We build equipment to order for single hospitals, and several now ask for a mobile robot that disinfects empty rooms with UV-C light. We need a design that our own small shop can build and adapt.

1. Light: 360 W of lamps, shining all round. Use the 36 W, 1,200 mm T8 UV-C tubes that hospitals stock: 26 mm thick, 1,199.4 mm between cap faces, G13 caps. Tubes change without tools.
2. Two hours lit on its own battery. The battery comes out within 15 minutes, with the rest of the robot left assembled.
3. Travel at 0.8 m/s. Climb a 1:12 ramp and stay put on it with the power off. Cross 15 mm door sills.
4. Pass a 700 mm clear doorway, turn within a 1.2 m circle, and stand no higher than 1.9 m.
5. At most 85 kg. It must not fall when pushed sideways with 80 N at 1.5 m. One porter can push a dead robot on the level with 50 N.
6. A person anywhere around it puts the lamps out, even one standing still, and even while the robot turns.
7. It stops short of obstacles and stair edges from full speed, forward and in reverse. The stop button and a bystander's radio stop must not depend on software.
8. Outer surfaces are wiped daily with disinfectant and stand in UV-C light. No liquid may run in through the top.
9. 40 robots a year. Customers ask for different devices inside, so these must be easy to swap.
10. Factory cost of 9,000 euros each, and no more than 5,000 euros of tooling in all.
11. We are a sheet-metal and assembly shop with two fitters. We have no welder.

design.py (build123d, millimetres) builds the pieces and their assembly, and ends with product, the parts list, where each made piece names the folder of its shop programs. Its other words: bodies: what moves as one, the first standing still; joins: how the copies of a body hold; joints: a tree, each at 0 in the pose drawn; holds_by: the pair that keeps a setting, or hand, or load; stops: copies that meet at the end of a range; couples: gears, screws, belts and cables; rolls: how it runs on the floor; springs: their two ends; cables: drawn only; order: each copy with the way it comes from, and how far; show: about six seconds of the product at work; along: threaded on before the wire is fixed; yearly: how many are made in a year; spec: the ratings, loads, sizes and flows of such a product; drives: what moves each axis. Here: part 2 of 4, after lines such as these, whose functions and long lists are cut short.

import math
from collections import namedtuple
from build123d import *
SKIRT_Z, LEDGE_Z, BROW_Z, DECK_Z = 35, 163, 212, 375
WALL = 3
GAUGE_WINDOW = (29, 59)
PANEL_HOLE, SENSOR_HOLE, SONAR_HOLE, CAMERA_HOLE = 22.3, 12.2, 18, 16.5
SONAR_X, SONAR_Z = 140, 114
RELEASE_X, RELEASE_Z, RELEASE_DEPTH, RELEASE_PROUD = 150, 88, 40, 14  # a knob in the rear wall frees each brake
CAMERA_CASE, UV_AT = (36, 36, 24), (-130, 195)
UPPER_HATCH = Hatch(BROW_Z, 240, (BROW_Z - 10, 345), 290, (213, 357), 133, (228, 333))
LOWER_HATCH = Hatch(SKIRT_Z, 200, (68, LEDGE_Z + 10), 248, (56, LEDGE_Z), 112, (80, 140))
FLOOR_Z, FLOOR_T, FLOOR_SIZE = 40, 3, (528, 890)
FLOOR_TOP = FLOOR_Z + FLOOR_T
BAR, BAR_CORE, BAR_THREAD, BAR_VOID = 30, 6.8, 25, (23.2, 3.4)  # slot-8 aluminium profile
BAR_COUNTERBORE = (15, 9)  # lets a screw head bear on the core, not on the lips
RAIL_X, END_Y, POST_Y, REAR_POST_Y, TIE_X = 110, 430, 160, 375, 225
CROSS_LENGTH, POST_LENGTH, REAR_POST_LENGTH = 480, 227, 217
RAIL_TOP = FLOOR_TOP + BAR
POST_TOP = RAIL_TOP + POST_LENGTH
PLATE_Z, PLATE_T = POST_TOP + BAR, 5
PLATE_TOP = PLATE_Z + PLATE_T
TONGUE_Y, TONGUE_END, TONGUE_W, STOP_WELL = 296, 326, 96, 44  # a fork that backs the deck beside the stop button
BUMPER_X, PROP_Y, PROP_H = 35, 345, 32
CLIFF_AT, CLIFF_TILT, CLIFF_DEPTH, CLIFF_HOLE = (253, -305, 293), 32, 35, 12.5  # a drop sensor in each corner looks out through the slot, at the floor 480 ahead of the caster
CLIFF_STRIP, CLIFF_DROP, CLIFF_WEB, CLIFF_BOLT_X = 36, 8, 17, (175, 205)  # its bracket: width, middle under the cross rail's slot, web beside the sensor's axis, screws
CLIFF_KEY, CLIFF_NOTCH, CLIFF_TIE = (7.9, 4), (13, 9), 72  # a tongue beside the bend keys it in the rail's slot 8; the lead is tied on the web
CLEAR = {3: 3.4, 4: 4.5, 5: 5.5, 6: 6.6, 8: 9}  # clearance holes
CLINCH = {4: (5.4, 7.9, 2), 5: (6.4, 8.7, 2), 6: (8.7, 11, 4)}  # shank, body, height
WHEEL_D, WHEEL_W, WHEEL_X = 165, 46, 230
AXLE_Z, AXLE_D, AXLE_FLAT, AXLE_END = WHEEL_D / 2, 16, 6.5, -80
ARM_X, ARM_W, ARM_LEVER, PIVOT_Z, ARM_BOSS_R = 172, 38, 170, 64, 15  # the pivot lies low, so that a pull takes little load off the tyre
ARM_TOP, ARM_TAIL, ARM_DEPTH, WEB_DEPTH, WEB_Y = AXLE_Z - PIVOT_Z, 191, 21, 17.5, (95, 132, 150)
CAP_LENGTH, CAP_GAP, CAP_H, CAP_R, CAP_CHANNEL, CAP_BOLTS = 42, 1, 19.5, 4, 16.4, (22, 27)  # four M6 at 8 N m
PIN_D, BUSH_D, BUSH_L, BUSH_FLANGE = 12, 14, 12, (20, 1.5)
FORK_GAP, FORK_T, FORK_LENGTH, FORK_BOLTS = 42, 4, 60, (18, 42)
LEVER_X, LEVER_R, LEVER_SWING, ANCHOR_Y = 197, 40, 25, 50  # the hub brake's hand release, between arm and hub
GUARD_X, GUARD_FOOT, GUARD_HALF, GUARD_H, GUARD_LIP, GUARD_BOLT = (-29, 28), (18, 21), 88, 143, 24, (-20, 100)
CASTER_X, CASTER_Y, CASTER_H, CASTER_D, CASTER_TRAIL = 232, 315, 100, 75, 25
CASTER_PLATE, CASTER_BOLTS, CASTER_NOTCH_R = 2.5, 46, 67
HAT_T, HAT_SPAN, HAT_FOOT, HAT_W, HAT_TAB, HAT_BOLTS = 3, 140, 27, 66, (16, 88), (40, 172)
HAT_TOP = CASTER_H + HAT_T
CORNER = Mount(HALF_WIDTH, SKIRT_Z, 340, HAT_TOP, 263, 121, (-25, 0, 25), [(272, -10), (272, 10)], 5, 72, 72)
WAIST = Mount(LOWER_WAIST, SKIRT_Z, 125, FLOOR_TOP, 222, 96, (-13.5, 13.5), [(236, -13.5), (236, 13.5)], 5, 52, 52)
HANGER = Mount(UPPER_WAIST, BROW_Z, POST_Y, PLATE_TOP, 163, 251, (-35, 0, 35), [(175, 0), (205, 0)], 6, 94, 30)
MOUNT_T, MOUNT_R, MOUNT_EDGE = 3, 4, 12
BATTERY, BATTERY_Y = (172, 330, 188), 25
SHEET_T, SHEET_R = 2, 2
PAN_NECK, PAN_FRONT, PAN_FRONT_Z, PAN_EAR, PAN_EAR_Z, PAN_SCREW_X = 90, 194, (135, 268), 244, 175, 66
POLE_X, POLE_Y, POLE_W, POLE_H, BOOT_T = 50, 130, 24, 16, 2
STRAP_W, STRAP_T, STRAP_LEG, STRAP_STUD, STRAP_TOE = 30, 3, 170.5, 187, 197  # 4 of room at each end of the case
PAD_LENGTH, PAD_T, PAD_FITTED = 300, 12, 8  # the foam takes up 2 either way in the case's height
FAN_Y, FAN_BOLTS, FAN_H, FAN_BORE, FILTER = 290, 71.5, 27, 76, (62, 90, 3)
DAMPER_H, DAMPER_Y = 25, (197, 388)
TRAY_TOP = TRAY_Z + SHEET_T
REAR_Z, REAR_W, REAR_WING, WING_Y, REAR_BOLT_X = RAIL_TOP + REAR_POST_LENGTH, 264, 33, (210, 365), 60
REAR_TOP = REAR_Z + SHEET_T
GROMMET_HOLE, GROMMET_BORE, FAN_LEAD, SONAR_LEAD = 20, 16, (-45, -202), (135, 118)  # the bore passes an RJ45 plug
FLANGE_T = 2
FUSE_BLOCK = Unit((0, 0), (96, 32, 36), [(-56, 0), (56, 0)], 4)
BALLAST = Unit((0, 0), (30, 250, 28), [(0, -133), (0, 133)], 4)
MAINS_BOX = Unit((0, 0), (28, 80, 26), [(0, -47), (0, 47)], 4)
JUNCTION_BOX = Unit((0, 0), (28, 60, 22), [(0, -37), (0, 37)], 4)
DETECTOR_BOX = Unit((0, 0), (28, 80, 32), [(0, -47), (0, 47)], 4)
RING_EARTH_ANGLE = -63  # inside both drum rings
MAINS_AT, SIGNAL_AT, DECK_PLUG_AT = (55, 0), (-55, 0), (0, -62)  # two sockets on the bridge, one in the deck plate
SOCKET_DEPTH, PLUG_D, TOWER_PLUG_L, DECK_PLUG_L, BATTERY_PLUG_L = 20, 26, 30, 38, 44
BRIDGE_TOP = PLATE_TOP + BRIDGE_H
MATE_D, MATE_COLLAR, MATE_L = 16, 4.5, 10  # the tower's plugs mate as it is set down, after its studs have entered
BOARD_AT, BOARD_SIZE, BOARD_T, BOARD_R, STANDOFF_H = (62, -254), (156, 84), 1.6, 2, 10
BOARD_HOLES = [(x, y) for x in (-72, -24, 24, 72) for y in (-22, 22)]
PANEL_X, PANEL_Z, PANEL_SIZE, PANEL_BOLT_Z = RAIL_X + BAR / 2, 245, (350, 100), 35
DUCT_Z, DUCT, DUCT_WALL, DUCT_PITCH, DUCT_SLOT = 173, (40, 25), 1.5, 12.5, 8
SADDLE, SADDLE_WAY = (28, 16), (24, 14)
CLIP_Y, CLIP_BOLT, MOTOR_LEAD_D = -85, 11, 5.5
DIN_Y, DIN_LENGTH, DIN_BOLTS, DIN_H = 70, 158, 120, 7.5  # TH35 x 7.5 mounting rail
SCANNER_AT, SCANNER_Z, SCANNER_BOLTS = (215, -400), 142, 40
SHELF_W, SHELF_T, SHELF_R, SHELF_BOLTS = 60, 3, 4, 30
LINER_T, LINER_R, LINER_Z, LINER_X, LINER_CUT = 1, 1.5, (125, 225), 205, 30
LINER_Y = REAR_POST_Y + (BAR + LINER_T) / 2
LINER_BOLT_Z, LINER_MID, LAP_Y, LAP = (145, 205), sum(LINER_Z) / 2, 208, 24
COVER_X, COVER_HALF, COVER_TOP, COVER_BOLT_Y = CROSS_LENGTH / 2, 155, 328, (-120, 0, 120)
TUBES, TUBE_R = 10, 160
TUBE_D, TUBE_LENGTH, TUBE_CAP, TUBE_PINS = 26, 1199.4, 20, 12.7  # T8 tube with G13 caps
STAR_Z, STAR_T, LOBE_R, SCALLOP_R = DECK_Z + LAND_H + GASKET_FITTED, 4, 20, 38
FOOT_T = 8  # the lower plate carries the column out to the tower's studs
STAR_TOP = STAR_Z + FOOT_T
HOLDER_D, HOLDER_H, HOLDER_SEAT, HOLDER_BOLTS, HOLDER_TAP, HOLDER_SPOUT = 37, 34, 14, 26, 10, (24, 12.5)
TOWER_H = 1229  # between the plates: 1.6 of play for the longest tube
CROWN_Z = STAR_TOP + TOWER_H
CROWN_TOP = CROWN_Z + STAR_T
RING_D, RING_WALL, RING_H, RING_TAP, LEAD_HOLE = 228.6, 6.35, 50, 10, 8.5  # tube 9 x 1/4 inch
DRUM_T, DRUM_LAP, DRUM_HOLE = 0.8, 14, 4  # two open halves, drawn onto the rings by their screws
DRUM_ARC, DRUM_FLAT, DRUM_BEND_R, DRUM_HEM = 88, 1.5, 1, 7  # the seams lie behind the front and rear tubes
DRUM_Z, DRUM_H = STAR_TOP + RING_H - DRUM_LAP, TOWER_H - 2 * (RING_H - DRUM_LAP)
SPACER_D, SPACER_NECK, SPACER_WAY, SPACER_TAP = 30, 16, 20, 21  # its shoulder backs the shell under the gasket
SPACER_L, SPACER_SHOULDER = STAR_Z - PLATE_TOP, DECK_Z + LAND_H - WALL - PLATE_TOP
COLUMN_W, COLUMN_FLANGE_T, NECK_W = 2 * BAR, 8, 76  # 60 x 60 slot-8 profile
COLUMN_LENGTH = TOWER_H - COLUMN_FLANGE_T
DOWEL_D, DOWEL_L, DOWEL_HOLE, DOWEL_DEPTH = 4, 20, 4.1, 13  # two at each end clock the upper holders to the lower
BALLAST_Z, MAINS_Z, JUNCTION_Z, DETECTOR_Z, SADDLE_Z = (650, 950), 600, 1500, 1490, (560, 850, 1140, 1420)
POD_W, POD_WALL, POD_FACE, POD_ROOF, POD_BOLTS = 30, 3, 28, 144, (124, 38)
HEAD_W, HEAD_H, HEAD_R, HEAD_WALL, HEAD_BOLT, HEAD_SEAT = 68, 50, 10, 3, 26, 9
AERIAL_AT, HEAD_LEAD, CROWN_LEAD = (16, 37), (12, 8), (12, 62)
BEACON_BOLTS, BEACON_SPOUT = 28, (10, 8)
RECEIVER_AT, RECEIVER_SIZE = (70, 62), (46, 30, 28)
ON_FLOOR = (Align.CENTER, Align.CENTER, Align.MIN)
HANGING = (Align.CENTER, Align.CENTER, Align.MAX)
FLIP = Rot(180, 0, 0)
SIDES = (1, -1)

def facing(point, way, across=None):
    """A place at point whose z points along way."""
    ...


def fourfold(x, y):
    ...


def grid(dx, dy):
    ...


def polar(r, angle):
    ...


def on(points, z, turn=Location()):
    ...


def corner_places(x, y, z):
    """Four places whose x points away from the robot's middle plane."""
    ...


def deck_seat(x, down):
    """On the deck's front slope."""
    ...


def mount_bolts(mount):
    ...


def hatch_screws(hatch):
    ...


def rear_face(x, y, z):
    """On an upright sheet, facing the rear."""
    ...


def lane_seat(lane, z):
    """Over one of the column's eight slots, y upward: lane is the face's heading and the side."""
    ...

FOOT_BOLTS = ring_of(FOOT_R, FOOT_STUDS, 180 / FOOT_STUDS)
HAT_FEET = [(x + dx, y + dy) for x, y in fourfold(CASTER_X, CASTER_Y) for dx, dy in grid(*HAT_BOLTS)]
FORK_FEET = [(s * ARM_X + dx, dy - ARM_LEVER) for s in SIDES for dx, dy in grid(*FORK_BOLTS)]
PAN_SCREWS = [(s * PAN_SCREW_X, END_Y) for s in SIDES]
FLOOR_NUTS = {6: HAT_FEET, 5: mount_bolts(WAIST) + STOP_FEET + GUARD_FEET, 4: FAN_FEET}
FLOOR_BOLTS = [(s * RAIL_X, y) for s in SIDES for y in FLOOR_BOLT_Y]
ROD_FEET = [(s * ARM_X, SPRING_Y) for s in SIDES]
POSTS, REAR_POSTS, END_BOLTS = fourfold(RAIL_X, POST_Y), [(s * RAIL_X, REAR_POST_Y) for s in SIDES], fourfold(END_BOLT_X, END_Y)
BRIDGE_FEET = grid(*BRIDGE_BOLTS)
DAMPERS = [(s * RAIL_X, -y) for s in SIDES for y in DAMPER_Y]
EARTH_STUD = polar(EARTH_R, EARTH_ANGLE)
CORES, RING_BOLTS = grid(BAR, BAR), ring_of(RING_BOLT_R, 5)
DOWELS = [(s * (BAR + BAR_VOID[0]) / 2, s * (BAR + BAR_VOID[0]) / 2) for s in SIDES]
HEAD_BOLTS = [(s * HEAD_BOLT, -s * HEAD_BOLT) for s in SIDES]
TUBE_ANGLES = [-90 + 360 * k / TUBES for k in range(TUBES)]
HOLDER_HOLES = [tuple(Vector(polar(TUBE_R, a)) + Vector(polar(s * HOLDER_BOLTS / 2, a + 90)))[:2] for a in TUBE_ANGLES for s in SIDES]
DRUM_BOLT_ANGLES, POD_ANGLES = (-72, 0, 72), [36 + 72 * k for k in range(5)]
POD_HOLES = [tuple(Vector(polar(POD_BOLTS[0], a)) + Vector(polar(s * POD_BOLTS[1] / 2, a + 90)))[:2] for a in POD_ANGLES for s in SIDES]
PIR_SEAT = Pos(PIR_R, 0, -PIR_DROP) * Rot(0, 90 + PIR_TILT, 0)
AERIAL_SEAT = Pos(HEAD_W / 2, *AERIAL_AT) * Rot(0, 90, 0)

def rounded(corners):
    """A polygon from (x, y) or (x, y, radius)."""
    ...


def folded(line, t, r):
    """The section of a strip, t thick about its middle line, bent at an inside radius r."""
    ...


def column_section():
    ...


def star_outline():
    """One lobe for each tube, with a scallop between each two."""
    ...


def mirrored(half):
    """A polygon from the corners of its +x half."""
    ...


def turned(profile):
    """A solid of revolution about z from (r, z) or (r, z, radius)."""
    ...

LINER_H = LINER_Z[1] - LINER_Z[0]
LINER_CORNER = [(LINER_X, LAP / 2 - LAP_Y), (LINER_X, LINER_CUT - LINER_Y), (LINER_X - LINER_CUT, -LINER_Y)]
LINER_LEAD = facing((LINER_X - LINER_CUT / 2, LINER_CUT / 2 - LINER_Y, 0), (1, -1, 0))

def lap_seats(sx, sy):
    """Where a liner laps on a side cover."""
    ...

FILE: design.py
def liner(line, holes):
    with BuildPart() as band:
        extrude(folded(line, LINER_T, LINER_R), LINER_H / 2, both=True)
        for seats, d in holes + [([LINER_LEAD], GROMMET_HOLE)]:
            with Locations(seats):
                Cylinder(d / 2, 3 * LINER_T, mode=Mode.SUBTRACT)
    return band.part


def make_slot_liner():
    return liner(LINER_CORNER + [(-x, y) for x, y in LINER_CORNER[::-1]], [(lap_seats(1, -1) + lap_seats(-1, -1), CLEAR[5])])


def make_rear_liner():
    """Turned over, it fits the other side."""
    posts = [rear_face(RAIL_X, -LINER_Y, z - LINER_MID) for z in (*LINER_BOLT_Z, PAN_EAR_Z)]
    return liner(LINER_CORNER + [(RAIL_X - BAR / 2, -LINER_Y)], [(lap_seats(1, -1), CLEAR[5]), (posts, CLEAR[6])])


def make_side_cover():
    """It hangs on the tie rail, and straddles the wheel guard."""
    out, back, top = COVER_X + LINER_T / 2, LINER_X - LINER_T, COVER_TOP - LINER_MID
    half = [(out, COVER_HALF), (back, COVER_HALF + out - back), (back, LAP_Y + LAP / 2)]
    with BuildPart() as cover:
        extrude(folded([(x, -y) for x, y in half[::-1]] + half, LINER_T, LINER_R), LINER_H / 2, both=True)
        with BuildSketch(Plane.YZ.offset(COVER_X)):
            add(mirrored([(COVER_HALF - 4, 0), (COVER_HALF - 4, top, 5)]))
        extrude(amount=LINER_T)
        with BuildSketch(Plane.YZ.offset(COVER_X)):
            with Locations((0, -LINER_H / 2)):
                RectangleRounded(2 * (GUARD_HALF + 3), 2 * (FLOOR_TOP + GUARD_H + 3 - LINER_Z[0]), 4)
            with Locations([(y, POST_TOP + BAR / 2 - LINER_MID) for y in COVER_BOLT_Y]):
                Circle(CLEAR[6] / 2)
        extrude(amount=LINER_T, mode=Mode.SUBTRACT)
        with Locations(lap_seats(1, 1) + lap_seats(1, -1)):
            Hole(CLINCH[4][0] / 2, 3 * LINER_T)
    return cover.part


SHELF_AT = (SCANNER_AT[0], -END_Y - BAR / 2, FLOOR_TOP + BAR / 2)
SCANNER_HOLES = [polar(s * SCANNER_BOLTS / 2, 45) for s in SIDES]


def make_scanner_bracket():
    """Its origin is on the end rail's outer slot; slots in the upright let the scan plane be levelled."""
    top, reach, half = SCANNER_Z - SHELF_AT[2], SCANNER_AT[1] - SHELF_AT[1], SHELF_W / 2
    tip = reach + half
    line = [(-SHELF_T / 2, -13), (-SHELF_T / 2, top - SHELF_T / 2), (tip, top - SHELF_T / 2)]
    with BuildPart() as bracket:
        extrude(Plane.YZ * folded(line, SHELF_T, SHELF_R), half, both=True)
        extrude(rounded([(-half, -10), (half, -10), (half, tip, 6), (22 - half, tip, 6), (-half, tip - 22, 6)]), 2 * top, both=True, mode=Mode.INTERSECT)
        with Locations([(x, reach + y) for x, y in SCANNER_HOLES]):
            Hole(CLEAR[3] / 2)
        with BuildSketch(Plane.XZ):
            with GridLocations(SHELF_BOLTS, 0, 2, 1):
                SlotOverall(10, CLEAR[6], rotation=90)
        extrude(amount=SHELF_T, mode=Mode.SUBTRACT)
    return bracket.part


CLIFF_ROOT = Pos(0, -POST_Y - BAR / 2, POST_TOP + BAR / 2)
CLIFF_WEB_X = CLIFF_AT[0] - CLIFF_WEB


def cliff_seat(s):
    """The left (1) or right drop sensor, from its bracket's origin; z runs along the beam."""
    return CLIFF_ROOT.inverse() * Pos(s * CLIFF_AT[0], *CLIFF_AT[1:]) * Rot(90 + CLIFF_TILT, 0, 0)


def cliff_bolts(s):
    return [facing((s * x, 0, 0), (0, -1, 0), (1, 0, 0)) for x in CLIFF_BOLT_X]


def make_left_cliff_bracket():
    """Its origin is the middle of the cross rail's outer face. The web stands on edge, and its outline sets the beam's tilt."""
    seat, mid, leg = cliff_seat(1), MOUNT_T / 2, MOUNT_EDGE
    (_, y, z), web = (seat * Pos(0, 0, -leg)).position, CLIFF_WEB_X - mid
    knee = y - (z + CLIFF_DROP) / math.tan(math.radians(CLIFF_TILT))
    half, tip = CLIFF_KEY[0] / 2, CLIFF_KEY[1]
    foot = folded([(CLIFF_BOLT_X[0] - MOUNT_EDGE, -mid), (web, -mid), (web, -leg)], MOUNT_T, MOUNT_R)
    tab = folded([(-CLIFF_WEB - mid, -leg), (-CLIFF_WEB - mid, -mid), (CLIFF_WEB, -mid)], MOUNT_T, MOUNT_R)
    tongue = [(-leg, half), (tip - 1, half), (tip, half - 1)]
    heel, edge, rise = CLIFF_BOLT_X[1], CLIFF_DROP - CLIFF_STRIP / 2, 2 * CLIFF_DROP
    lead_way = [(0, edge), (heel, edge, MOUNT_R), (heel + rise, edge - rise), (0, edge - rise)]  # the foot keeps off the mains lead under the rail
    with BuildPart() as bracket:
        extrude(Plane.XY.offset(-CLIFF_DROP) * foot, CLIFF_STRIP / 2, both=True)
        extrude(Plane.YZ.offset(web) * folded([(-leg, -CLIFF_DROP), (knee, -CLIFF_DROP), (y, z)], CLIFF_STRIP, MOUNT_R), mid, both=True)
        extrude(seat * (Plane.XZ * tab), CLIFF_STRIP / 2, both=True)
        with Locations((CLIFF_WEB_X, 0, -half - MOUNT_T)):
            Box(*CLIFF_NOTCH, CLIFF_STRIP, align=(Align.MAX, Align.MAX, Align.MIN), mode=Mode.SUBTRACT)
        extrude(Plane.YZ.offset(web) * rounded(tongue + [(u, -v) for u, v in tongue[::-1]]), mid, both=True)
        extrude(Plane.XZ * rounded(lead_way), MOUNT_T, mode=Mode.SUBTRACT)
        for seats, d in (([bolt * Pos(0, 0, MOUNT_T) for bolt in cliff_bolts(1)], CLEAR[6]), ([seat], CLIFF_HOLE)):
            with Locations(seats):
                Hole(d / 2, MOUNT_T)
    return bracket.part


def make_right_cliff_bracket():
    with BuildPart() as bracket:
        add(make_left_cliff_bracket())
        mirror(about=Plane.YZ, mode=Mode.REPLACE)
    return bracket.part


def make_controller_board():
    with BuildPart() as board:
        with BuildSketch():
            RectangleRounded(*BOARD_SIZE, BOARD_R)
            with Locations(BOARD_HOLES):
                Circle(1.6, mode=Mode.SUBTRACT)
        extrude(amount=BOARD_T)
    return board.part


# ---- Tower

def make_column():
    """Sawn square and not welded, so that its length sets the holders apart."""
    with BuildPart() as column:
        extrude(column_section(), COLUMN_LENGTH)
        for points, d, depth in ((CORES, 8, BAR_THREAD), (DOWELS, DOWEL_D, DOWEL_DEPTH)):
            with Locations(on(points, COLUMN_LENGTH) + on(points, 0, FLIP)):
                Hole(d / 2, depth)
    return column.part


COLUMN_HOLES = [(CORES, CLEAR[8]), (DOWELS, DOWEL_HOLE)]
FOOT_HOLES = COLUMN_HOLES + [(FOOT_BOLTS, CLEAR[8]), ([MAINS_AT, SIGNAL_AT], PANEL_HOLE)]
STAR_HOLES = [(HOLDER_HOLES + RING_BOLTS, CLEAR[3]), ([EARTH_STUD], CLEAR[4])]
CROWN_HOLES = COLUMN_HOLES + [(HEAD_BOLTS, CLEAR[4]), (POD_HOLES, CLEAR[3]), ([CROWN_LEAD], GROMMET_HOLE)]


def drilled_plate(outline, t, holes):
    with BuildPart() as plate:
        extrude(outline, t)
        for points, d in holes:
            with Locations(points):
                Hole(d / 2)
    return plate.part


def make_top_flange():
    return drilled_plate(mirrored([(NECK_W / 2, s * NECK_W / 2, 6) for s in SIDES]), COLUMN_FLANGE_T, COLUMN_HOLES + [(HEAD_BOLTS, 4)])


def make_holder_plate():
    return drilled_plate(star_outline(), FOOT_T, STAR_HOLES + FOOT_HOLES)


def make_top_plate():
    return drilled_plate(star_outline(), STAR_T, STAR_HOLES + CROWN_HOLES)


def make_plate_spacer():
    body, neck = SPACER_D / 2, SPACER_NECK / 2
    with BuildPart() as spacer:
        add(turned([(BAR_CORE / 2, 0), (body, 0), (body, SPACER_SHOULDER), (neck, SPACER_SHOULDER), (neck, SPACER_L - 1), (neck - 1, SPACER_L), (BAR_CORE / 2, SPACER_L)]))
        with Locations(Pos(0, 0, SPACER_L), FLIP):
            Hole(4, SPACER_TAP)
    return spacer.part


def ring_seats(angles, z, r=RING_D / 2):
    return [Rot(0, 0, a) * Pos(r, 0, z) * Rot(0, 90, 0) for a in angles]


RING_SCREWS = ring_seats([a + side for side in (0, 180) for a in DRUM_BOLT_ANGLES], RING_H - DRUM_LAP / 2)


def ring_earth(way, r=RING_D / 2):
    """The earth screw of the lower (1) or the upper ring, under the drum's lap."""
    return ring_seats([way * RING_EARTH_ANGLE], RING_H - DRUM_LAP / 2, r)[0]


def drum_ring(lead_angles, earth):
    with BuildPart() as ring:
        Cylinder(RING_D / 2, RING_H, align=ON_FLOOR)
        Hole(RING_D / 2 - RING_WALL)
        with Locations(on(RING_BOLTS, 0, FLIP)):
            Hole(1.5, RING_TAP)
            Hole(1.25, RING_TAP + 3)
        for seats, d in ((RING_SCREWS, 3), ([earth], 4), (ring_seats(lead_angles, HOLDER_SPOUT[1]), LEAD_HOLE)):
            with Locations(seats):
                Hole(d / 2, 2 * RING_WALL)
    return ring.part


def make_drum_ring():
    return drum_ring(TUBE_ANGLES, ring_earth(1))


def make_top_ring():
    return drum_ring(TUBE_ANGLES + POD_ANGLES, ring_earth(-1))


def make_mirror_drum():
    """One half. It slides in between the holders; the upper screws sit in open slots, so the column alone sets the height."""
    r, hem = RING_D / 2, DRUM_FLAT + DRUM_BEND_R + DRUM_T / 2
    with BuildPart() as drum:
        revolve(Plane(Rot(0, 0, -DRUM_ARC) * Plane.XZ.location) * rounded([(r, 0), (r + DRUM_T, 0), (r + DRUM_T, DRUM_H), (r, DRUM_H)]), Axis.Z, 2 * DRUM_ARC)
        for s in SIDES:
            edge, mid = Plane(Rot(0, 0, s * DRUM_ARC)), r + DRUM_T / 2
            extrude(edge * folded([(mid, 0), (mid, s * DRUM_FLAT)], DRUM_T, 0), DRUM_H, dir=(0, 0, 1))
            extrude(edge.offset(DRUM_LAP + 2) * folded([(mid, 0), (mid, s * hem), (mid - DRUM_HEM, s * hem)], DRUM_T, DRUM_BEND_R), DRUM_H - 2 * (DRUM_LAP + 2), dir=(0, 0, 1))
        with BuildSketch([Plane(seat) for seat in ring_seats(DRUM_BOLT_ANGLES, DRUM_H)]):
            SlotOverall(DRUM_LAP + 2 * DRUM_HOLE, DRUM_HOLE)
        extrude(amount=3 * DRUM_T, both=True, mode=Mode.SUBTRACT)
        with Locations(ring_seats(DRUM_BOLT_ANGLES, DRUM_LAP / 2, r + DRUM_T)):
            Hole(DRUM_HOLE / 2, 3 * DRUM_T)
    return drum.part


def make_sensor_pod():
    """Open toward the top plate and the ring that it lies against; the origin is under the plate, on the tower's axis."""
    on_face = lambda up, depth: tuple((PIR_SEAT * Pos(-up, 0, -depth)).position)[::2]
    brow, chin, back = on_face(POD_FACE / 2, 0), on_face(-POD_FACE / 2, 0), RING_D / 2 - 5
    inner_brow, inner_chin = on_face(POD_FACE / 2 - POD_WALL, POD_WALL), on_face(POD_WALL - POD_FACE / 2 - 1, POD_WALL)
    bosses = [(POD_BOLTS[0], s * POD_BOLTS[1] / 2) for s in SIDES]
    with BuildPart() as pod:
        extrude(Plane.XZ * rounded([(back, 0), (POD_ROOF, 0), (*brow, 1.5), (*chin, 1.5), (back, chin[1])]), POD_W / 2, both=True)
        with BuildSketch():  # two ears for the inserts
            with Locations((POD_BOLTS[0], 0)):
                SlotCenterToCenter(POD_BOLTS[1], 10, rotation=90)
        extrude(amount=-7)
        extrude(Plane.XZ * rounded([(back, 0), (POD_ROOF - 5, 0), inner_brow, inner_chin, (back, inner_chin[1])]), POD_W / 2 - POD_WALL, both=True, mode=Mode.SUBTRACT)
        Cylinder(RING_D / 2 + 0.3, 4 * POD_FACE, mode=Mode.SUBTRACT)
        with Locations(bosses):
            Hole(2, 7)
        with Locations(PIR_SEAT):
            Hole(SENSOR_HOLE / 2, POD_WALL + 1)
    return pod.part


def make_sensor_head():
    """It is screwed on from above, and its leads lie in an open notch."""
    with BuildPart() as head:
        with BuildSketch():
            RectangleRounded(HEAD_W, HEAD_W, HEAD_R)
        extrude(amount=HEAD_H)
        fillet(head.faces().sort_by(Axis.Z)[-1].edges(), 2)
        with BuildSketch():
            RectangleRounded(HEAD_W - 2 * HEAD_WALL, HEAD_W - 2 * HEAD_WALL, HEAD_R - HEAD_WALL)
        extrude(amount=HEAD_H - HEAD_WALL, mode=Mode.SUBTRACT)
        with Locations(HEAD_BOLTS):
            Cylinder(6.5, HEAD_H - HEAD_WALL, align=ON_FLOOR)
        with Locations(on(HEAD_BOLTS, HEAD_H)):
            CounterBoreHole(CLEAR[4] / 2, 4.25, HEAD_H - HEAD_SEAT)
        for seats, d in (([Pos(0, 0, HEAD_H)], BEACON_SPOUT[0] + 0.5), (on(grid(BEACON_BOLTS, BEACON_BOLTS), HEAD_H), CLEAR[3]), ([AERIAL_SEAT], CLEAR[6])):
            with Locations(seats):
                Hole(d / 2, HEAD_WALL + 1)
        with BuildSketch(Plane(rear_face(HEAD_LEAD[0], HEAD_W / 2, 0))):
            SlotCenterToCenter(2 * HEAD_LEAD[1], 9, rotation=90)
        extrude(amount=-HEAD_WALL, mode=Mode.SUBTRACT)
    return head.part


# ---- Bought: fasteners

BUTTON_HEAD = {3: (5.7, 1.65, 2), 4: (7.6, 2.2, 2.5), 5: (9.5, 2.75, 3), 6: (10.5, 3.3, 4), 8: (14, 4.4, 5)}  # head, height, key
LOCK_NUT = {4: (7, 3.2, 5), 10: (16, 8.4, 11.4)}  # flats, hexagon, height
FLANGE_NUT = {6: (10, 5.7, 7.3, 14.2), 8: (13, 7.6, 9.4, 17.9)}  # DIN 6926: flats, hexagon, height, flange
CONTACT_WASHER, LUG_D = (8, 0.6), 10


def keyed(body, top, key, depth):
    with BuildPart() as screw:
        add(body)
        with BuildSketch(Plane.XY.offset(top)):
            RegularPolygon(key / 2, 6, major_radius=False)
        extrude(amount=-depth, mode=Mode.SUBTRACT)
    return screw.part


def make_button_screw(d, length):
    head, high, key = BUTTON_HEAD[d]
    profile = [(0, -length), (d / 2 - 0.5, -length), (d / 2, 0.5 - length), (d / 2, 0), (head / 2, 0), (head / 2, 0.15 * high), (0.42 * head, 0.55 * high), (0.25 * head, high), (0, high)]
    return keyed(turned(profile), high, key, 0.6 * high)


def make_contact_screw(d, length):
    """With a captive contact washer, whose teeth are left out"""
    across, thick = CONTACT_WASHER
    with BuildPart() as screw:
        Cylinder(across / 2, thick, align=ON_FLOOR)
        with Locations((0, 0, thick)):
            add(make_button_screw(d, length))
    return screw.part


def make_set_screw(d, length):
    r, edge = d / 2, 0.1 * d
    return keyed(turned([(0, -length), (r - edge, -length), (r, edge - length), (r, -edge), (r - edge, 0), (0, 0)]), 0, r, r)


def make_cap_screw(d, length):
    head = 1.5 * d + 1
    return keyed(turned([(0, -length), (d / 2, -length), (d / 2, 0), (head / 2, 0), (head / 2, d), (0, d)]), d, 0.75 * d, 0.55 * d)


def make_tapping_screw(d, length):
    return turned([(0, -length), (0.5, -length), (d / 2, 0.8 * d - length), (d / 2, 0), (0.95 * d, 0), (0.95 * d, 0.48 * d), (0.63 * d, 0.83 * d), (0, 0.83 * d)])


def make_pin(d, length):
    return turned([(0, 0), (0.4 * d, 0), (d / 2, 0.1 * d), (d / 2, length - 0.1 * d), (0.4 * d, length), (0, length)])


def make_stud(d, length):
    return turned([(0, 0), (d / 2, 0), (d / 2, length - 0.1 * d), (0.4 * d, length), (0, length)])


def make_hatch_nut():
    """Its flange is bonded to the inside of the shell."""
    return turned([(2.5, 0), (9, 0), (9, 1), (4, 1), (4, 6), (2.5, 6)])


def make_pivot_pin():
    length, r = FORK_GAP + 2 * FORK_T, PIN_D / 2 - 0.025
    return keyed(turned([(0, -length - 16), (5, -length - 16), (5, -length), (r - 0.4, -length), (r, 0.4 - length), (r, 0), (9, 0), (9, 9), (0, 9)]), 9, 6, 5)


def make_hex_nut(d, flats, high, collar=0):
    with BuildPart() as nut:
        with BuildSketch():
            RegularPolygon(flats / 2, 6, major_radius=False)
        extrude(amount=high)
        if collar:
            Cylinder(0.45 * flats, collar, align=ON_FLOOR)
        Hole(d / 2)
    return nut.part


def make_lock_nut(d):
    return make_hex_nut(d, *LOCK_NUT[d])


def make_flange_nut(d):
    *hexagon, flange = FLANGE_NUT[d]
    with BuildPart() as nut:
        add(make_hex_nut(d, *hexagon))
        add(turned([(d / 2, 0), (flange / 2, 0), (flange / 2, 1.1), (d / 2 + 1, 2.5), (d / 2, 2.5)]))
    return nut.part


def make_clinch_nut(d):
    shank, body, high = CLINCH[d]
    return turned([(d / 2, -0.9), (shank / 2, -0.9), (shank / 2, 0), (body / 2, 0), (body / 2, high), (d / 2, high)])


def make_sleeve(bore, d, z0, z1):
    return turned([(bore / 2, z0), (d / 2, z0), (d / 2, z1), (bore / 2, z1)])


def make_slot_nut(d):
    """For slot 8; z = 0 is the profile's face. Without the spring ball that holds it where it is put"""
    side = [(3.9, -0.7), (3.9, -2.2), (7.7, -2.2), (7.7, -4.6), (4, -8.3)]
    with BuildPart() as nut:
        extrude(Plane.YZ * rounded(side + [(-y, z) for y, z in side[::-1]]), 7, both=True)
        Hole(d / 2)
    return nut.part


def make_grommet(t, hole=GROMMET_HOLE, inside=GROMMET_BORE):
    bore, r, out = inside / 2, hole / 2, t / 2 + 1.5
    return turned([(bore, -out), (r + 1, -out), (r + 1, -t / 2), (r, -t / 2), (r, t / 2), (r + 1, t / 2), (r + 1, out), (bore, out)])


def make_damper():
    return turned([(0, -8), (3, -8), (3, 0), (10, 0), (10, DAMPER_H), (3, DAMPER_H), (3, DAMPER_H - 9), (0, DAMPER_H - 9)])


def make_bumper():
    return turned([(0, 0), (9.5, 0), (9.5, 9.6, 9.4), (0, 9.6)])


def make_deck_buffer():
    return turned([(0, -20), (4, -20), (4, 0), (15, 0), (15, 3), (12.5, 18, 30), (7, PROP_H, 8), (0, PROP_H)])

def make_strap_pad():
    with BuildPart() as pad:
        Box(PAD_LENGTH, STRAP_W, PAD_T, align=HANGING)
    return pad.part


def make_cable_clip():
    """The cable runs along y; z = 0 is the rail."""
    r = MOTOR_LEAD_D / 2
    with BuildPart() as clip:
        with BuildSketch(Plane.XZ):
            Rectangle(CLIP_BOLT + 7, FLANGE_T, align=(Align.MAX, Align.MIN))
            with Locations((0, r + 1)):
                Circle(r + 1)
                Circle(r, mode=Mode.SUBTRACT)
        extrude(amount=6.5, both=True)
        with Locations((-CLIP_BOLT, 0)):
            Hole(CLEAR[6] / 2)
    return clip.part


def make_cable_saddle():
    """The leads run along y. Its tie is drawn slack"""
    (width, high), foot = SADDLE_WAY, 1.5
    with BuildPart() as saddle:
        Box(*SADDLE, foot, align=ON_FLOOR)
        with BuildSketch(Plane.XZ):
            add(mirrored([(width / 2 + 1.2, foot), (width / 2 + 1.2, foot + high + 1.2, 3.2)]))
            add(mirrored([(width / 2, foot), (width / 2, foot + high, 2)]), mode=Mode.SUBTRACT)
        extrude(amount=2.4, both=True)
    return saddle.part


def make_duct(bolts):
    """Along y, with z = 0 on the posts; the leads are pressed in between the fingers' lips."""
    (width, deep), t = DUCT, DUCT_WALL
    length = bolts + BAR
    with BuildPart() as duct:
        with BuildSketch(Plane.XZ):
            Rectangle(width, deep, align=(Align.CENTER, Align.MIN))
            add(mirrored([(width / 2 - t, t), (width / 2 - t, deep - t), (7, deep - t), (7, deep)]), mode=Mode.SUBTRACT)
        extrude(amount=length / 2, both=True)
        with Locations((0, 0, 4)):
            with GridLocations(0, DUCT_PITCH, 1, round(length / DUCT_PITCH) - 1):
                Box(width, DUCT_SLOT, deep, align=ON_FLOOR, mode=Mode.SUBTRACT)
        with GridLocations(0, bolts, 1, 2):
            Hole(CLEAR[6] / 2)
    return duct.part


# ---- Bought: hub motor, with z outward along the axle and x up

def make_hub_axle():
    r = AXLE_D / 2
    with BuildPart() as axle:
        add(turned([(4, AXLE_END), (r, AXLE_END), (r, -30), (8.5, -30), (8.5, -14), (11, -14), (11, 8), (8.5, 8), (8.5, 18), (0, 18), (0, -2), (4, -2)]))
        with Locations((AXLE_FLAT, 0, AXLE_END)):
            Box(r, AXLE_D, 44, align=(Align.MIN, Align.CENTER, Align.MIN), mode=Mode.SUBTRACT)
    return axle.part


def stator_teeth():
    with BuildSketch() as stack:
        Circle(39)
        with PolarLocations(44, 27):
            Rectangle(14, 4.5)
        with PolarLocations(51, 27):
            Rectangle(2, 9.5)
    return stack.sketch


def make_hub_stator():
    with BuildPart() as stator:
        extrude(stator_teeth(), 11, both=True)
        Hole(34)
        Cylinder(34, 4)
        Hole(11)
        with PolarLocations(23, 5):
            Hole(6)
    return stator.part


def make_hub_winding():
    with BuildPart() as winding:
        add(turned([(40, -15, 2), (49, -15, 2), (49, 15, 2), (40, 15, 2)]))
        extrude(stator_teeth(), 11, both=True, mode=Mode.SUBTRACT)
    return winding.part


def make_hub_encoder():
    with BuildPart() as encoder:
        add(make_sleeve(22, 56, -11, -9.4))
        with Locations((0, 0, -9.4)):
            with PolarLocations(21, 3):
                Box(6, 8, 3, align=ON_FLOOR)
    return encoder.part


def make_hub_brake():
    """Springs press its armature on the disc unless its coil has 24 V; drawn released"""
    return turned([(25, 2), (33.5, 2), (33.5, 11.5), (38.5, 11.5), (38.5, 16.3), (25, 16.3)])


def make_hub_magnets():
    with BuildPart() as magnets:
        add(make_sleeve(106, 112, -11, 11))
        with PolarLocations(53, 30):
            Box(4, 1, 22, mode=Mode.SUBTRACT)
    return magnets.part


def make_hub_rim():
    return turned([(56, -19), (63, -19), (63, 19), (66, 19), (66, 23, 1), (0, 23), (0, 19), (15, 19), (15, 18), (17.5, 18), (17.5, 8), (22, 8), (24, 18), (56, 18)])


def make_hub_cover():
    with BuildPart() as cover:
        add(turned([(9.5, -26), (22, -26), (26, -23), (66, -23, 1), (66, -19), (22, -19), (22, -14), (17.5, -14), (17.5, -24), (15, -24), (15, -25), (9.5, -25)]))
        with Locations((0, 0, -23)):
            with PolarLocations(59.5, 6):
                Cylinder(3.5, 2, align=HANGING)
    return cover.part


def make_release_anchor():
    """Two cheeks on the axle, with the stop for the Bowden cable's sheath; x runs along the axle."""
    with BuildPart() as anchor:
        with BuildSketch(Plane.YZ):
            Circle(13)
            add(rounded([(6, -8), (ANCHOR_Y + 6, LEVER_R - 6, 2), (ANCHOR_Y + 6, LEVER_R + 5, 2), (ANCHOR_Y - 6, LEVER_R + 5, 2), (-6, 8)]))
            Circle(AXLE_D / 2, mode=Mode.SUBTRACT)
        extrude(amount=3, both=True)
        Box(3.2, 2 * (ANCHOR_Y - 6), 3 * LEVER_R, mode=Mode.SUBTRACT)
        with Locations(rear_face(0, ANCHOR_Y + 6, LEVER_R)):
            Hole(1, 2 * ANCHOR_Y / 3)
    return anchor.part


def make_release_lever():
    """Its cam lifts the brake's armature; cam and push rods are left out"""
    with BuildPart() as lever:
        with BuildSketch(Plane.YZ):
            Circle(12)
            add(mirrored([(8, 0), (4, LEVER_R + 5, 3)]))
            Circle(AXLE_D / 2 + 0.05, mode=Mode.SUBTRACT)
        extrude(amount=1.5, both=True)
    return lever.part


def make_tyre():
    r, half = WHEEL_D / 2, WHEEL_W / 2
    with BuildPart() as tyre:
        add(turned([(63, -19), (66, -19), (66, -half), (r, -half, 11), (r, half, 11), (66, half), (66, 19), (63, 19)]))
        for z in (-8, 0, 8):
            add(make_sleeve(WHEEL_D - 4, WHEEL_D + 2, z - 1, z + 1), mode=Mode.SUBTRACT)
        with Locations((0, 0, -half), (0, 0, half)):
            with PolarLocations(r, 24):
                Box(12, 2.5, 18, mode=Mode.SUBTRACT)
    return tyre.part


# ---- Bought: caster, with z = 0 on the floor under its swivel

def make_caster_plate():
    with BuildPart() as plate:
        with BuildSketch(Plane.XY.offset(CASTER_H)):
            RectangleRounded(60, 60, 6)
            with GridLocations(CASTER_BOLTS, CASTER_BOLTS, 2, 2):
                Circle(CLEAR[6] / 2, mode=Mode.SUBTRACT)
        extrude(amount=-CASTER_PLATE)
        add(turned([(0, 81), (12, 81), (12, 84), (6, 84), (6, 91), (22, 91), (24, 98), (0, 98)]))
    return plate.part


def make_caster_fork():
    axle = (CASTER_TRAIL, CASTER_D / 2)
    with BuildPart() as fork:
        add(turned([(6.05, 84.05), (25, 84.05), (25, 90.95, 3), (6.05, 90.95)]))
        for x in (-16, 13.5):
            extrude(Plane.YZ.offset(x) * rounded([(-18, 85), (axle[0] - 6, axle[1] - 10, 7), (axle[0] + 11, axle[1] - 10, 7), (axle[0] + 9, 62, 20), (18, 85)]), 2.5)
        with Locations(facing((0, *axle), (1, 0, 0))):
            add(turned([(0, -17.5), (6.5, -17.5), (6.5, -15), (4, -15), (4, 15), (6.5, 15), (6.5, 17.5), (0, 17.5)]))
    return fork.part


def make_caster_wheel():
    r = CASTER_D / 2
    side = [(4.04, 13.4), (11, 13.4), (11, 12), (13, 12), (15, 6), (26, 6), (28, 12), (r, 12, 5)]
    return turned([(p[0], -p[1], *p[2:]) for p in side] + side[::-1])


# ---- Bought: electrics; cases without their terminals and insides

def make_battery():
    with BuildPart() as battery:
        Box(*BATTERY, align=ON_FLOOR)
        fillet(battery.edges(), 6)
        with Locations([(s * POLE_X, POLE_Y, BATTERY[2]) for s in SIDES]):
            Box(POLE_W, POLE_W, POLE_H, align=ON_FLOOR)
    return battery.part


def make_pole_cover():
    """A rubber boot that grips the pole; its spout covers the lead's lug."""
    outside, spout = POLE_W + 2 * BOOT_T, rear_face(0, POLE_W, POLE_H / 2)
    with BuildPart() as boot:
        with BuildSketch():
            RectangleRounded(outside, outside, BOOT_T)
        extrude(amount=POLE_H + BOOT_T)
        with Locations(spout):
            Cylinder(5.5, POLE_W / 2, align=HANGING)
            Hole(3.5, POLE_W)
        Box(POLE_W - 0.4, POLE_W - 0.4, POLE_H, align=ON_FLOOR, mode=Mode.SUBTRACT)
    return boot.part


def make_case(unit, fins=0):
    """A case on a flange that its screws pass through."""
    length, width, high = unit.size
    reach = [max(size, 2 * max(abs(p[k]) for p in unit.bolts) + 12) for k, size in enumerate((length, width))]
    with BuildPart() as case:
        with BuildSketch():
            RectangleRounded(length, width, 3)
        extrude(amount=high)
        if fins:
            with Locations((0, 0, high)):
                with GridLocations(0, (width - 16) / fins, 1, fins):
                    Box(length, 4, 12, mode=Mode.SUBTRACT)
        with BuildSketch():
            RectangleRounded(*reach, 3)
            with Locations(unit.bolts):
                Circle(CLEAR[unit.bolt] / 2, mode=Mode.SUBTRACT)
        extrude(amount=FLANGE_T)
    return case.part


def make_fuse_block():
    """It goes through its sheet from the lid's side; the leads enter at the back."""
    with BuildPart() as block:
        with Locations(Pos(0, 0, FLANGE_T) * FLIP):
            add(make_case(FUSE_BLOCK))
        with BuildSketch(Plane.XY.offset(FLANGE_T)):
            RectangleRounded(*FUSE_BLOCK.size[:2], 3)
        extrude(amount=6)
    return block.part


def make_din_rail(length=DIN_LENGTH, bolts=DIN_BOLTS):
    line = [(-17.5, 7), (-13, 7), (-13, 0.5), (13, 0.5), (13, 7), (17.5, 7)]
    with BuildPart() as rail:
        extrude(Plane.YZ * folded(line, 1, 0.8), length / 2, both=True)
        with GridLocations(bolts, 0, 2, 1):
            Hole(CLEAR[4] / 2)
    return rail.part


def make_din_module(width, high, deep):
    """It clips over both lips of a TH35 rail; z = 0 is the panel."""
    side = [(17.5, DIN_H), (17.5, 6.5), (16.9, 6.5), (17.7, 4), (19, 4), (19, DIN_H), (high / 2, DIN_H), (high / 2, 0.75 * deep), (22.5, 0.75 * deep), (22.5, deep)]
    with BuildPart() as module:
        extrude(Plane.YZ * rounded(side + [(-y, z) for y, z in side[::-1]]), width / 2, both=True)
    return module.part


def make_railed_case(unit, fins=0):
    """A case that clips on a TH35 rail along x; z = 0 is the sheet under the rail."""
    length, width, high = unit.size
    with BuildPart() as case:
        add(make_din_module(length, 50, 20))
        with BuildSketch(Plane.XY.offset(DIN_H)):
            RectangleRounded(length, width, 3)
        extrude(amount=high)
        if fins:
            with Locations((0, 0, DIN_H + high)):
                with GridLocations(0, (width - 16) / fins, 1, fins):
                    Box(length, 4, 12, mode=Mode.SUBTRACT)
    return case.part


def make_fan():
    with BuildPart() as fan:
        with BuildSketch():
            RectangleRounded(80, 80, 4)
            Circle(38, mode=Mode.SUBTRACT)
            with GridLocations(FAN_BOLTS, FAN_BOLTS, 2, 2):
                Circle(CLEAR[4] / 2, mode=Mode.SUBTRACT)
        extrude(amount=FAN_H)
        Cylinder(16, FAN_H - 2, align=ON_FLOOR)
        with PolarLocations(27, 4):
            Box(24, 4, 3, align=ON_FLOOR)
        with Locations((0, 0, 16)):
            with PolarLocations(25, 7):
                Box(21, 1.2, 18, rotation=(45, 0, 0))
    return fan.part


def make_fan_filter():
    """It clings under the floor plate and is pulled off by hand; without its mesh"""
    width, length, thick = FILTER
    with BuildPart() as frame:
        with BuildSketch():
            RectangleRounded(width, length, 4)
            RectangleRounded(width - 6, length - 14, 4, mode=Mode.SUBTRACT)
        extrude(amount=-thick)
    return frame.part


def make_scanner():
    with BuildPart() as scanner:
        with BuildSketch():
            RectangleRounded(50, 50, 5)
        extrude(amount=35)
        add(turned([(0, 35), (24, 35), (24, 40), (22, 40), (20, 60), (23, 60), (23, 70, 3), (0, 70)]))
        with Locations([Pos(0, s * SCANNER_BOLTS / 2) * FLIP for s in SIDES]):
            Hole(1.5, 7)
    return scanner.part


def make_panel_part(face, neck, depth, body=None):
    """It goes through a panel from outside: face is the (r, z) outline above the panel, from the rim to the axis."""
    body = body or neck - 2
    return turned([(0, -depth), (body / 2, -depth), (body / 2, -14), (neck / 2, -14), (neck / 2, 0), (face[0][0], 0)] + face)


def make_socket():
    return make_panel_part([(14, 2), (10, 2), (10, 12), (0, 12)], 22, SOCKET_DEPTH)


def make_plug(length):
    """Its ring screws onto the socket; without its pins and key"""
    r = PLUG_D / 2
    return turned([(0, 12), (10, 12), (10, 2), (r, 2), (r, length, 2), (0, length)])


def make_tower_socket():
    r, tip = MATE_D / 2, MATE_COLLAR + MATE_L
    return make_panel_part([(14, MATE_COLLAR), (r, MATE_COLLAR), (r, tip - 2), (r - 1.5, tip), (0, tip)], 22, SOCKET_DEPTH)


def make_tower_plug():
    """Its pins lie sunk in the mouth, so that the tower can stand on a bench; without pins and key"""
    r, floor = MATE_D / 2 + 0.1, 2 - MATE_L
    return make_panel_part([(14, 2), (r + 1, 2), (r, 1), (r, floor), (0, floor)], 22, TOWER_PLUG_L)


def make_flush_sensor(depth):
    return make_panel_part([(7.5, 1.5, 0.5), (0, 1.5)], 12, depth)


def make_camera():
    """It goes through the wall from behind; lens and emitter share the nose."""
    with BuildPart() as camera:
        with BuildSketch(Plane.XY.offset(-WALL)):
            RectangleRounded(*CAMERA_CASE[:2], 4)
        extrude(amount=-CAMERA_CASE[2])
        add(turned([(0, -WALL), (8, -WALL), (8, 3), (6.5, 3), (6, 2), (0, 2)]))
    return camera.part


def make_release_body():
    with BuildPart() as body:
        add(make_panel_part([(8, 3), (3.05, 3), (3.05, 6 - RELEASE_DEPTH), (0, 6 - RELEASE_DEPTH)], 12, RELEASE_DEPTH))
        Hole(1)
    return body.part


def make_release_knob():
    return turned([(0, 6 - RELEASE_DEPTH), (3, 6 - RELEASE_DEPTH), (3, RELEASE_PROUD - 6), (12, RELEASE_PROUD - 5, 1.5), (12, RELEASE_PROUD, 2), (0, RELEASE_PROUD)])


def make_stop_body():
    return make_panel_part([(22, 3), (15, 6), (15, 12), (7, 12), (7, 10), (8, 10), (8, 4), (0, 4)], 22, 45)


def make_stop_head():
    return turned([(0, 8), (7.9, 8), (7.9, 10), (6.9, 10), (6.9, 17), (20, 17), (20, 25, 3), (8, 28, 20), (0, 28)])


def make_lit_button():
    return make_panel_part([(12.5, 1.2), (11, 2.5), (9, 2.5), (9, 3.5, 0.8), (0, 3.5)], 22, 34)


def make_key_switch():
    with BuildPart() as switch:
        add(make_panel_part([(12.5, 1.5), (10, 4), (0, 4)], 22, 34))
        extrude(Plane.XZ * rounded([(-3, 3), (3, 3), (3, 7), (8, 9, 2), (8, 21, 4), (-8, 21, 4), (-8, 9, 2), (-3, 7)]), 1, both=True)
    return switch.part


def make_isolator():
    """It goes through its sheet from behind."""
    with BuildPart() as switch:
        add(turned([(0, -38), (23, -38, 3), (23, -SHEET_T), (11, -SHEET_T), (11, 8), (0, 8)]))
        with Locations((0, 0, 8)):
            Box(19, 6, 9, align=ON_FLOOR)
        with Locations([(0, s * 12, -38) for s in SIDES]):
            Cylinder(6, 14, align=HANGING)
    return switch.part


def make_sonar():
    r = SONAR_HOLE / 2
    return turned([(0, -24), (r - 0.5, -24), (r - 0.5, -7), (r + 0.4, -WALL - 0.4), (r + 0.4, -WALL), (r - 0.1, -WALL), (r - 0.1, 0), (r + 1.5, 0), (r + 1, 0.8), (0, 0.8)])


def make_gauge():
    width, length = (size - 0.4 for size in GAUGE_WINDOW)
    with BuildPart() as gauge:
        with BuildSketch():
            RectangleRounded(width + 5, length + 4, 3)
        extrude(amount=2)
        with BuildSketch():
            RectangleRounded(width, length, 2.5)
        extrude(amount=-15)
        barb = length / 2 + 0.7
        extrude(Plane.YZ * rounded([(-barb, -WALL), (barb, -WALL), (barb - 1, -10), (1 - barb, -10)]), 4, both=True)
    return gauge.part


def make_aerial():
    with BuildPart() as aerial:
        add(turned([(0, -9), (3, -9), (3, 0), (5, 0), (5, 9, 2), (0, 9)]))
        with Locations(Pos(0, 0, 6) * Rot(-20, -45, 0)):
            add(turned([(0, 0), (4, 0), (5, 12), (4.5, 46, 3), (0, 46)]))
    return aerial.part


def make_beacon():
    r, depth = BEACON_SPOUT[0] / 2, BEACON_SPOUT[1]
    with BuildPart() as beacon:
        add(turned([(0, -depth), (r, -depth), (r, 0), (32, 0), (32, 4), (31, 4), (30, 27, 5), (0, 28)]))
        with Locations(on(grid(BEACON_BOLTS, BEACON_BOLTS), 0, FLIP)):
            Hole(1.5, 9)
    return beacon.part


def make_receiver():
    with BuildPart() as receiver:
        Box(*RECEIVER_SIZE, align=ON_FLOOR)
        fillet(receiver.edges().filter_by(Axis.Z), 3)
    return receiver.part


def make_lamp_holder():
    """G13: the pins slide in along x, and lock behind the slot at a quarter turn."""
    with BuildPart() as holder:
        Cylinder(HOLDER_D / 2, HOLDER_H, align=ON_FLOOR)
        with Locations(facing((0, 0, HOLDER_SPOUT[1]), (-1, 0, 0))):
            Cylinder(3.5, HOLDER_SPOUT[0], align=ON_FLOOR)
        with BuildSketch(Plane.XY.offset(HOLDER_SEAT)):
            with Locations((HOLDER_D / 2, 0)):
                SlotCenterToCenter(HOLDER_D, TUBE_D + 0.6)
        extrude(amount=HOLDER_H, mode=Mode.SUBTRACT)
        with BuildSketch(Plane.XY.offset(HOLDER_SEAT)):
            Circle(TUBE_PINS / 2 + 1.25)
            Circle(TUBE_PINS / 2 - 1.25, mode=Mode.SUBTRACT)
            Rectangle(HOLDER_D, 3, align=(Align.MIN, Align.CENTER))
            Rectangle(TUBE_PINS, 3)
        extrude(amount=-7.6, mode=Mode.SUBTRACT)
        with Locations([Pos(0, s * HOLDER_BOLTS / 2) * FLIP for s in SIDES]):
            Hole(1.5, HOLDER_TAP)
    return holder.part


def make_tube():
    with BuildPart() as tube:
        Cylinder(TUBE_D / 2, TUBE_LENGTH - 2 * TUBE_CAP, align=ON_FLOOR)
    return tube.part


def make_tube_cap():
    with BuildPart() as cap:
        Cylinder(TUBE_D / 2 - 0.3, TUBE_CAP, align=ON_FLOOR)
        with GridLocations(0, TUBE_PINS, 1, 2):
            Cylinder(1.2, 7.1, align=HANGING)
    return cap.part


# ---- Where every copy sits

def within(places, seats):
    return [place * seat for place in places for seat in seats]


def lifted(places, z, turn=Location()):
    return within(places, [Pos(0, 0, z) * turn])


ALONG_Y = Rot(0, 0, 90)
RAIL_Z, TIE_Z = FLOOR_TOP + BAR / 2, POST_TOP + BAR / 2
HUBS = [facing((s * WHEEL_X, 0, AXLE_Z), (s, 0, 0), (0, 0, 1)) for s in SIDES]
ARMS = [Pos(s * ARM_X, -ARM_LEVER, PIVOT_Z) for s in SIDES]
CLAMPS = within(ARMS, [Pos(0, ARM_LEVER, ARM_TOP)])
LEVERS = on([(s * LEVER_X, 0) for s in SIDES], AXLE_Z)
CASTERS = on(fourfold(CASTER_X, CASTER_Y), 0)
HATS = corner_places(CASTER_X, CASTER_Y, FLOOR_TOP)
PANELS = [facing((s * PANEL_X, 0, PANEL_Z), (s, 0, 0), (0, 1, 0)) for s in SIDES]
ENDS = [Location(), Rot(0, 0, 180)]
CLIPS = [Pos(s * (RAIL_X - CLIP_BOLT), CLIP_Y, RAIL_TOP) * turn for s, turn in zip(SIDES, ENDS[::-1])]
DUCT_Y = POST_Y + BAR / 2
SIDE_DUCTS = [facing((s * PANEL_X, 0, DUCT_Z), (s, 0, 0), (0, 0, 1)) for s in SIDES]
CROSS_DUCT = facing((0, -DUCT_Y, DUCT_Z), (0, -1, 0), (0, 0, 1))
BAND = Pos(0, 0, LINER_MID)
LINERS = [BAND, BAND * FLIP, BAND * ENDS[1]]  # front, rear left, rear right
LAPS = within([BAND], [seat for sx in SIDES for sy in SIDES for seat in lap_seats(sx, sy)])
SCANNERS = within(ENDS, [Pos(*SCANNER_AT, SCANNER_Z) * Rot(0, 0, -45)])
CLIFF_ROOTS = within(ENDS, [CLIFF_ROOT])
CLIFFS = within(CLIFF_ROOTS, [cliff_seat(s) for s in SIDES])  # front left, front right, rear right, rear left
CLIFF_BRACKETS = [f"{hand} cliff bracket-{end}" for end in (1, 2) for hand in ("Left", "Right")]
CLIFF_TIES = within(CLIFF_ROOTS, [facing((s * CLIFF_WEB_X, -CLIFF_TIE, -CLIFF_DROP), (s, 0, 0), (0, 1, 0)) for s in SIDES])
DECK_SOCKET = Pos(*DECK_PLUG_AT, PLATE_TOP)
TOWER_SOCKETS, TOWER_PLUGS = on([MAINS_AT, SIGNAL_AT], BRIDGE_TOP), on([MAINS_AT, SIGNAL_AT], STAR_Z, FLIP)
HATCH_SCREWS = hatch_screws(UPPER_HATCH) + hatch_screws(LOWER_HATCH)
LOW_HOLDERS = [Rot(0, 0, a) * Pos(TUBE_R, 0, STAR_TOP) for a in TUBE_ANGLES]
TOP_HOLDERS = lifted(LOW_HOLDERS, TOWER_H, FLIP)
STUDS = [Pos(*EARTH_STUD, STAR_TOP), Pos(*EARTH_STUD, CROWN_Z) * FLIP]
RINGS = [Pos(0, 0, STAR_TOP), Pos(0, 0, CROWN_Z) * FLIP]
RING_LUGS = [ring * ring_earth(way, math.sqrt((RING_D / 2 - RING_WALL) ** 2 - (LUG_D / 2) ** 2)) * FLIP for ring, way in zip(RINGS, SIDES)]
PODS = [Pos(0, 0, CROWN_Z) * Rot(0, 0, a) for a in POD_ANGLES]
HEAD = Pos(0, 0, CROWN_TOP)
BEACON_SEAT = HEAD * Pos(0, 0, HEAD_H)
HOLDER_FEET = [(0, s * HOLDER_BOLTS / 2) for s in SIDES]
MOUNTS = {"Corner": CORNER, "Waist": WAIST, "Hanger": HANGER}

# What the column carries inside the drum: the lane, the height and the unit. Each ballast faces its two tubes.
BALLASTS = [((heading, side), BALLAST_Z[side < 0], BALLAST) for heading, side in ((270, 1), (0, 1), (90, 1), (180, -1), (180, 1))]
TERMINAL, JUNCTION, DETECTOR = ((0, -1), MAINS_Z, MAINS_BOX), ((90, -1), JUNCTION_Z, JUNCTION_BOX), ((270, -1), DETECTOR_Z, DETECTOR_BOX)
COLUMN_UNITS = BALLASTS + [TERMINAL, JUNCTION]
COLUMN_BOLTS = [lane_seat(lane, z) * Pos(bolt) for lane, z, unit in COLUMN_UNITS + [DETECTOR] for bolt in unit.bolts]

# Cable saddles, by the copy that each is stuck to
SADDLES = {
    "Floor plate-1": on([(-62, y) for y in (180, -90)], FLOOR_TOP),
    "Front tray-1": on([(-75, -385)], TRAY_TOP, ALONG_Y),
    **{copy: [tie] for copy, tie in zip(CLIFF_BRACKETS, CLIFF_TIES)},
    **{f"Rear post-{k + 1}": [facing((s * PANEL_X, REAR_POST_Y, SONAR_Z - 5), (s, 0, 0), (0, 0, 1))] for k, s in enumerate(SIDES)},
    "Cross rail-1": on([(185, POST_Y)], POST_TOP, FLIP),
    "Cross rail-2": on([(-31, -POST_Y)], POST_TOP, FLIP),
    "Deck plate-1": on([(185, 60)], PLATE_Z, FLIP),
    **{copy: [facing((s * (LINER_X - LINER_T / 2), -s * 285, LINER_MID), (-s, 0, 0), (0, 0, 1))] for copy, s in zip(("Slot liner-1", "Rear liner-2"), SIDES)},
    "Rear tray-1": on([(s * (REAR_W / 2 + 17), y) for s in SIDES for y in (WING_Y[1] - 15, WING_Y[0] + 22)], REAR_TOP),
    "Upper shell-1": lifted([deck_seat(114, 215), deck_seat(100, 95)] + on([(45, PROP_Y)] + [(s * 170, y) for s in SIDES for y in (130, 10)], DECK_Z), -WALL, FLIP),
    "Column-1": [lane_seat(lane, z) for lane, at, unit in COLUMN_UNITS for z in SADDLE_Z if abs(z - at) > unit.size[1] / 2 + 30]}

# Faces of the profiles where a slot nut sits, x along the slot
SLOTS = {
    "floor": on(FLOOR_BOLTS, FLOOR_TOP, ALONG_Y * FLIP),
    "end": on(END_BOLTS, FLOOR_TOP, FLIP),
    "pan": on(PAN_SCREWS, RAIL_TOP),
    "clip": on([(s * RAIL_X, CLIP_Y) for s in SIDES], RAIL_TOP, ALONG_Y),
    "damper": on(DAMPERS, RAIL_TOP, ALONG_Y),
    "scanner": within(ENDS, [Pos(*SHELF_AT) * facing((s * SHELF_BOLTS / 2, 0, 0), (0, -1, 0), (1, 0, 0)) for s in SIDES]),
    "panel": within(PANELS, on(fourfold(POST_Y, PANEL_BOLT_Z), 0, ALONG_Y)),
    "duct": within(SIDE_DUCTS, [Pos(0, s * POST_Y) for s in SIDES]) + [CROSS_DUCT * Pos(0, s * RAIL_X) for s in SIDES],
    "liner": [facing((x, y + BAR / 2, z), (0, 1, 0), (0, 0, 1)) for x, y in REAR_POSTS for z in LINER_BOLT_Z],
    "ear": [facing((x, y + BAR / 2, PAN_EAR_Z), (0, 1, 0), (0, 0, 1)) for x, y in REAR_POSTS],
    "cover": [facing((s * COVER_X, y, TIE_Z), (s, 0, 0), (0, 1, 0)) for s in SIDES for y in COVER_BOLT_Y],
    "tray": [rear_face(s * REAR_BOLT_X, POST_Y + BAR / 2, TIE_Z) for s in SIDES],
    "hanger": on(mount_bolts(HANGER), PLATE_Z),
    "cliff": [root * bolt for s in SIDES for root, end in zip(CLIFF_ROOTS, SIDES) for bolt in cliff_bolts(s * end)]}

AT = {
    "Floor plate": [Pos(0, 0, FLOOR_Z)],
    **{f"Floor nut M{size}": on(points, FLOOR_Z, FLIP) for size, points in FLOOR_NUTS.items()},
    "Long rail": on([(s * RAIL_X, 0) for s in SIDES], RAIL_Z, ALONG_Y),
    "End rail": within(ENDS, [Pos(0, END_Y, RAIL_Z)]),
    "Cross rail": within(ENDS, [Pos(0, POST_Y, TIE_Z)]),
    "Post": on(POSTS, RAIL_TOP + POST_LENGTH / 2, Rot(0, 90, 0)),
    "Rear post": on(REAR_POSTS, RAIL_TOP + REAR_POST_LENGTH / 2, Rot(0, 90, 0)),
    "Tie rail": on([(s * TIE_X, 0) for s in SIDES], TIE_Z, ALONG_Y),
    "Slot nut": [place for places in SLOTS.values() for place in places],
    "Floor screw": lifted(SLOTS["floor"] + SLOTS["end"], FLOOR_T),
    "Butt screw": [facing((x, y, z), (0, y, 0)) for half, middle, z in ((RAIL_X, END_Y, RAIL_Z), (TIE_X, POST_Y, TIE_Z))
                   for x, y in fourfold(half, middle + BAR / 2 - BAR_COUNTERBORE[1])],
    "Post screw": on(POSTS + REAR_POSTS, FLOOR_Z, FLIP) + on(POSTS, PLATE_TOP),
    **{name: CLIFF_ROOTS for name in ("Left cliff bracket", "Right cliff bracket")},
    "Cliff screw": lifted(SLOTS["cliff"], MOUNT_T),
    "Cliff sensor": CLIFFS,
    "Cliff nut": lifted(CLIFFS, -MOUNT_T, FLIP),
    "Deck plate": [Pos(0, 0, PLATE_Z)],
    "Deck grommet": on([MAINS_AT, SIGNAL_AT], PLATE_Z + PLATE_T / 2),
    "Socket bridge": [Pos(0, 0, PLATE_TOP)],
    "Bridge screw": on(BRIDGE_FEET, PLATE_TOP + SHEET_T),
    "Deck bumper": on([(s * BUMPER_X, -TONGUE_Y) for s in SIDES], PLATE_TOP),
    "Deck buffer": on([(0, PROP_Y)], REAR_TOP + SPACER_L),

    "Caster bracket": HATS,
    "Caster nut": within(CASTERS, on(grid(CASTER_BOLTS, CASTER_BOLTS), HAT_TOP)),
    "Ear nut": on(mount_bolts(CORNER), CASTER_H, FLIP),
    "Caster plate": CASTERS,
    "Caster fork": CASTERS,
    "Caster wheel": within(CASTERS, [Pos(0, CASTER_TRAIL, CASTER_D / 2) * Rot(0, 90, 0)]),
    "Caster screw": within(CASTERS, on(grid(CASTER_BOLTS, CASTER_BOLTS), CASTER_H - CASTER_PLATE, FLIP)),
    "Bracket screw": on(HAT_FEET, FLOOR_TOP + HAT_T),

    "Pivot bracket": lifted(ARMS, FLOOR_TOP - PIVOT_Z),
    "Pivot screw": on(FORK_FEET, FLOOR_Z, FLIP),
    "Swing arm": ARMS,
    "Pivot bush": within(ARMS, [facing((s * ARM_W / 2, 0, 0), (s, 0, 0)) for s in SIDES]),
    "Pivot pin": [arm * facing((s * (FORK_GAP / 2 + FORK_T), 0, 0), (s, 0, 0)) for arm, s in zip(ARMS, SIDES)],
    "Pivot nut": [arm * facing((-s * (FORK_GAP / 2 + FORK_T), 0, 0), (-s, 0, 0)) for arm, s in zip(ARMS, SIDES)],
    "Axle clamp": CLAMPS,
    "Clamp screw": within(CLAMPS, on(grid(*CAP_BOLTS), CAP_GAP + CAP_H)),
    "Spring rod": on(ROD_FEET, FLOOR_TOP),
    "Rod screw": on(ROD_FEET, FLOOR_Z, FLIP),
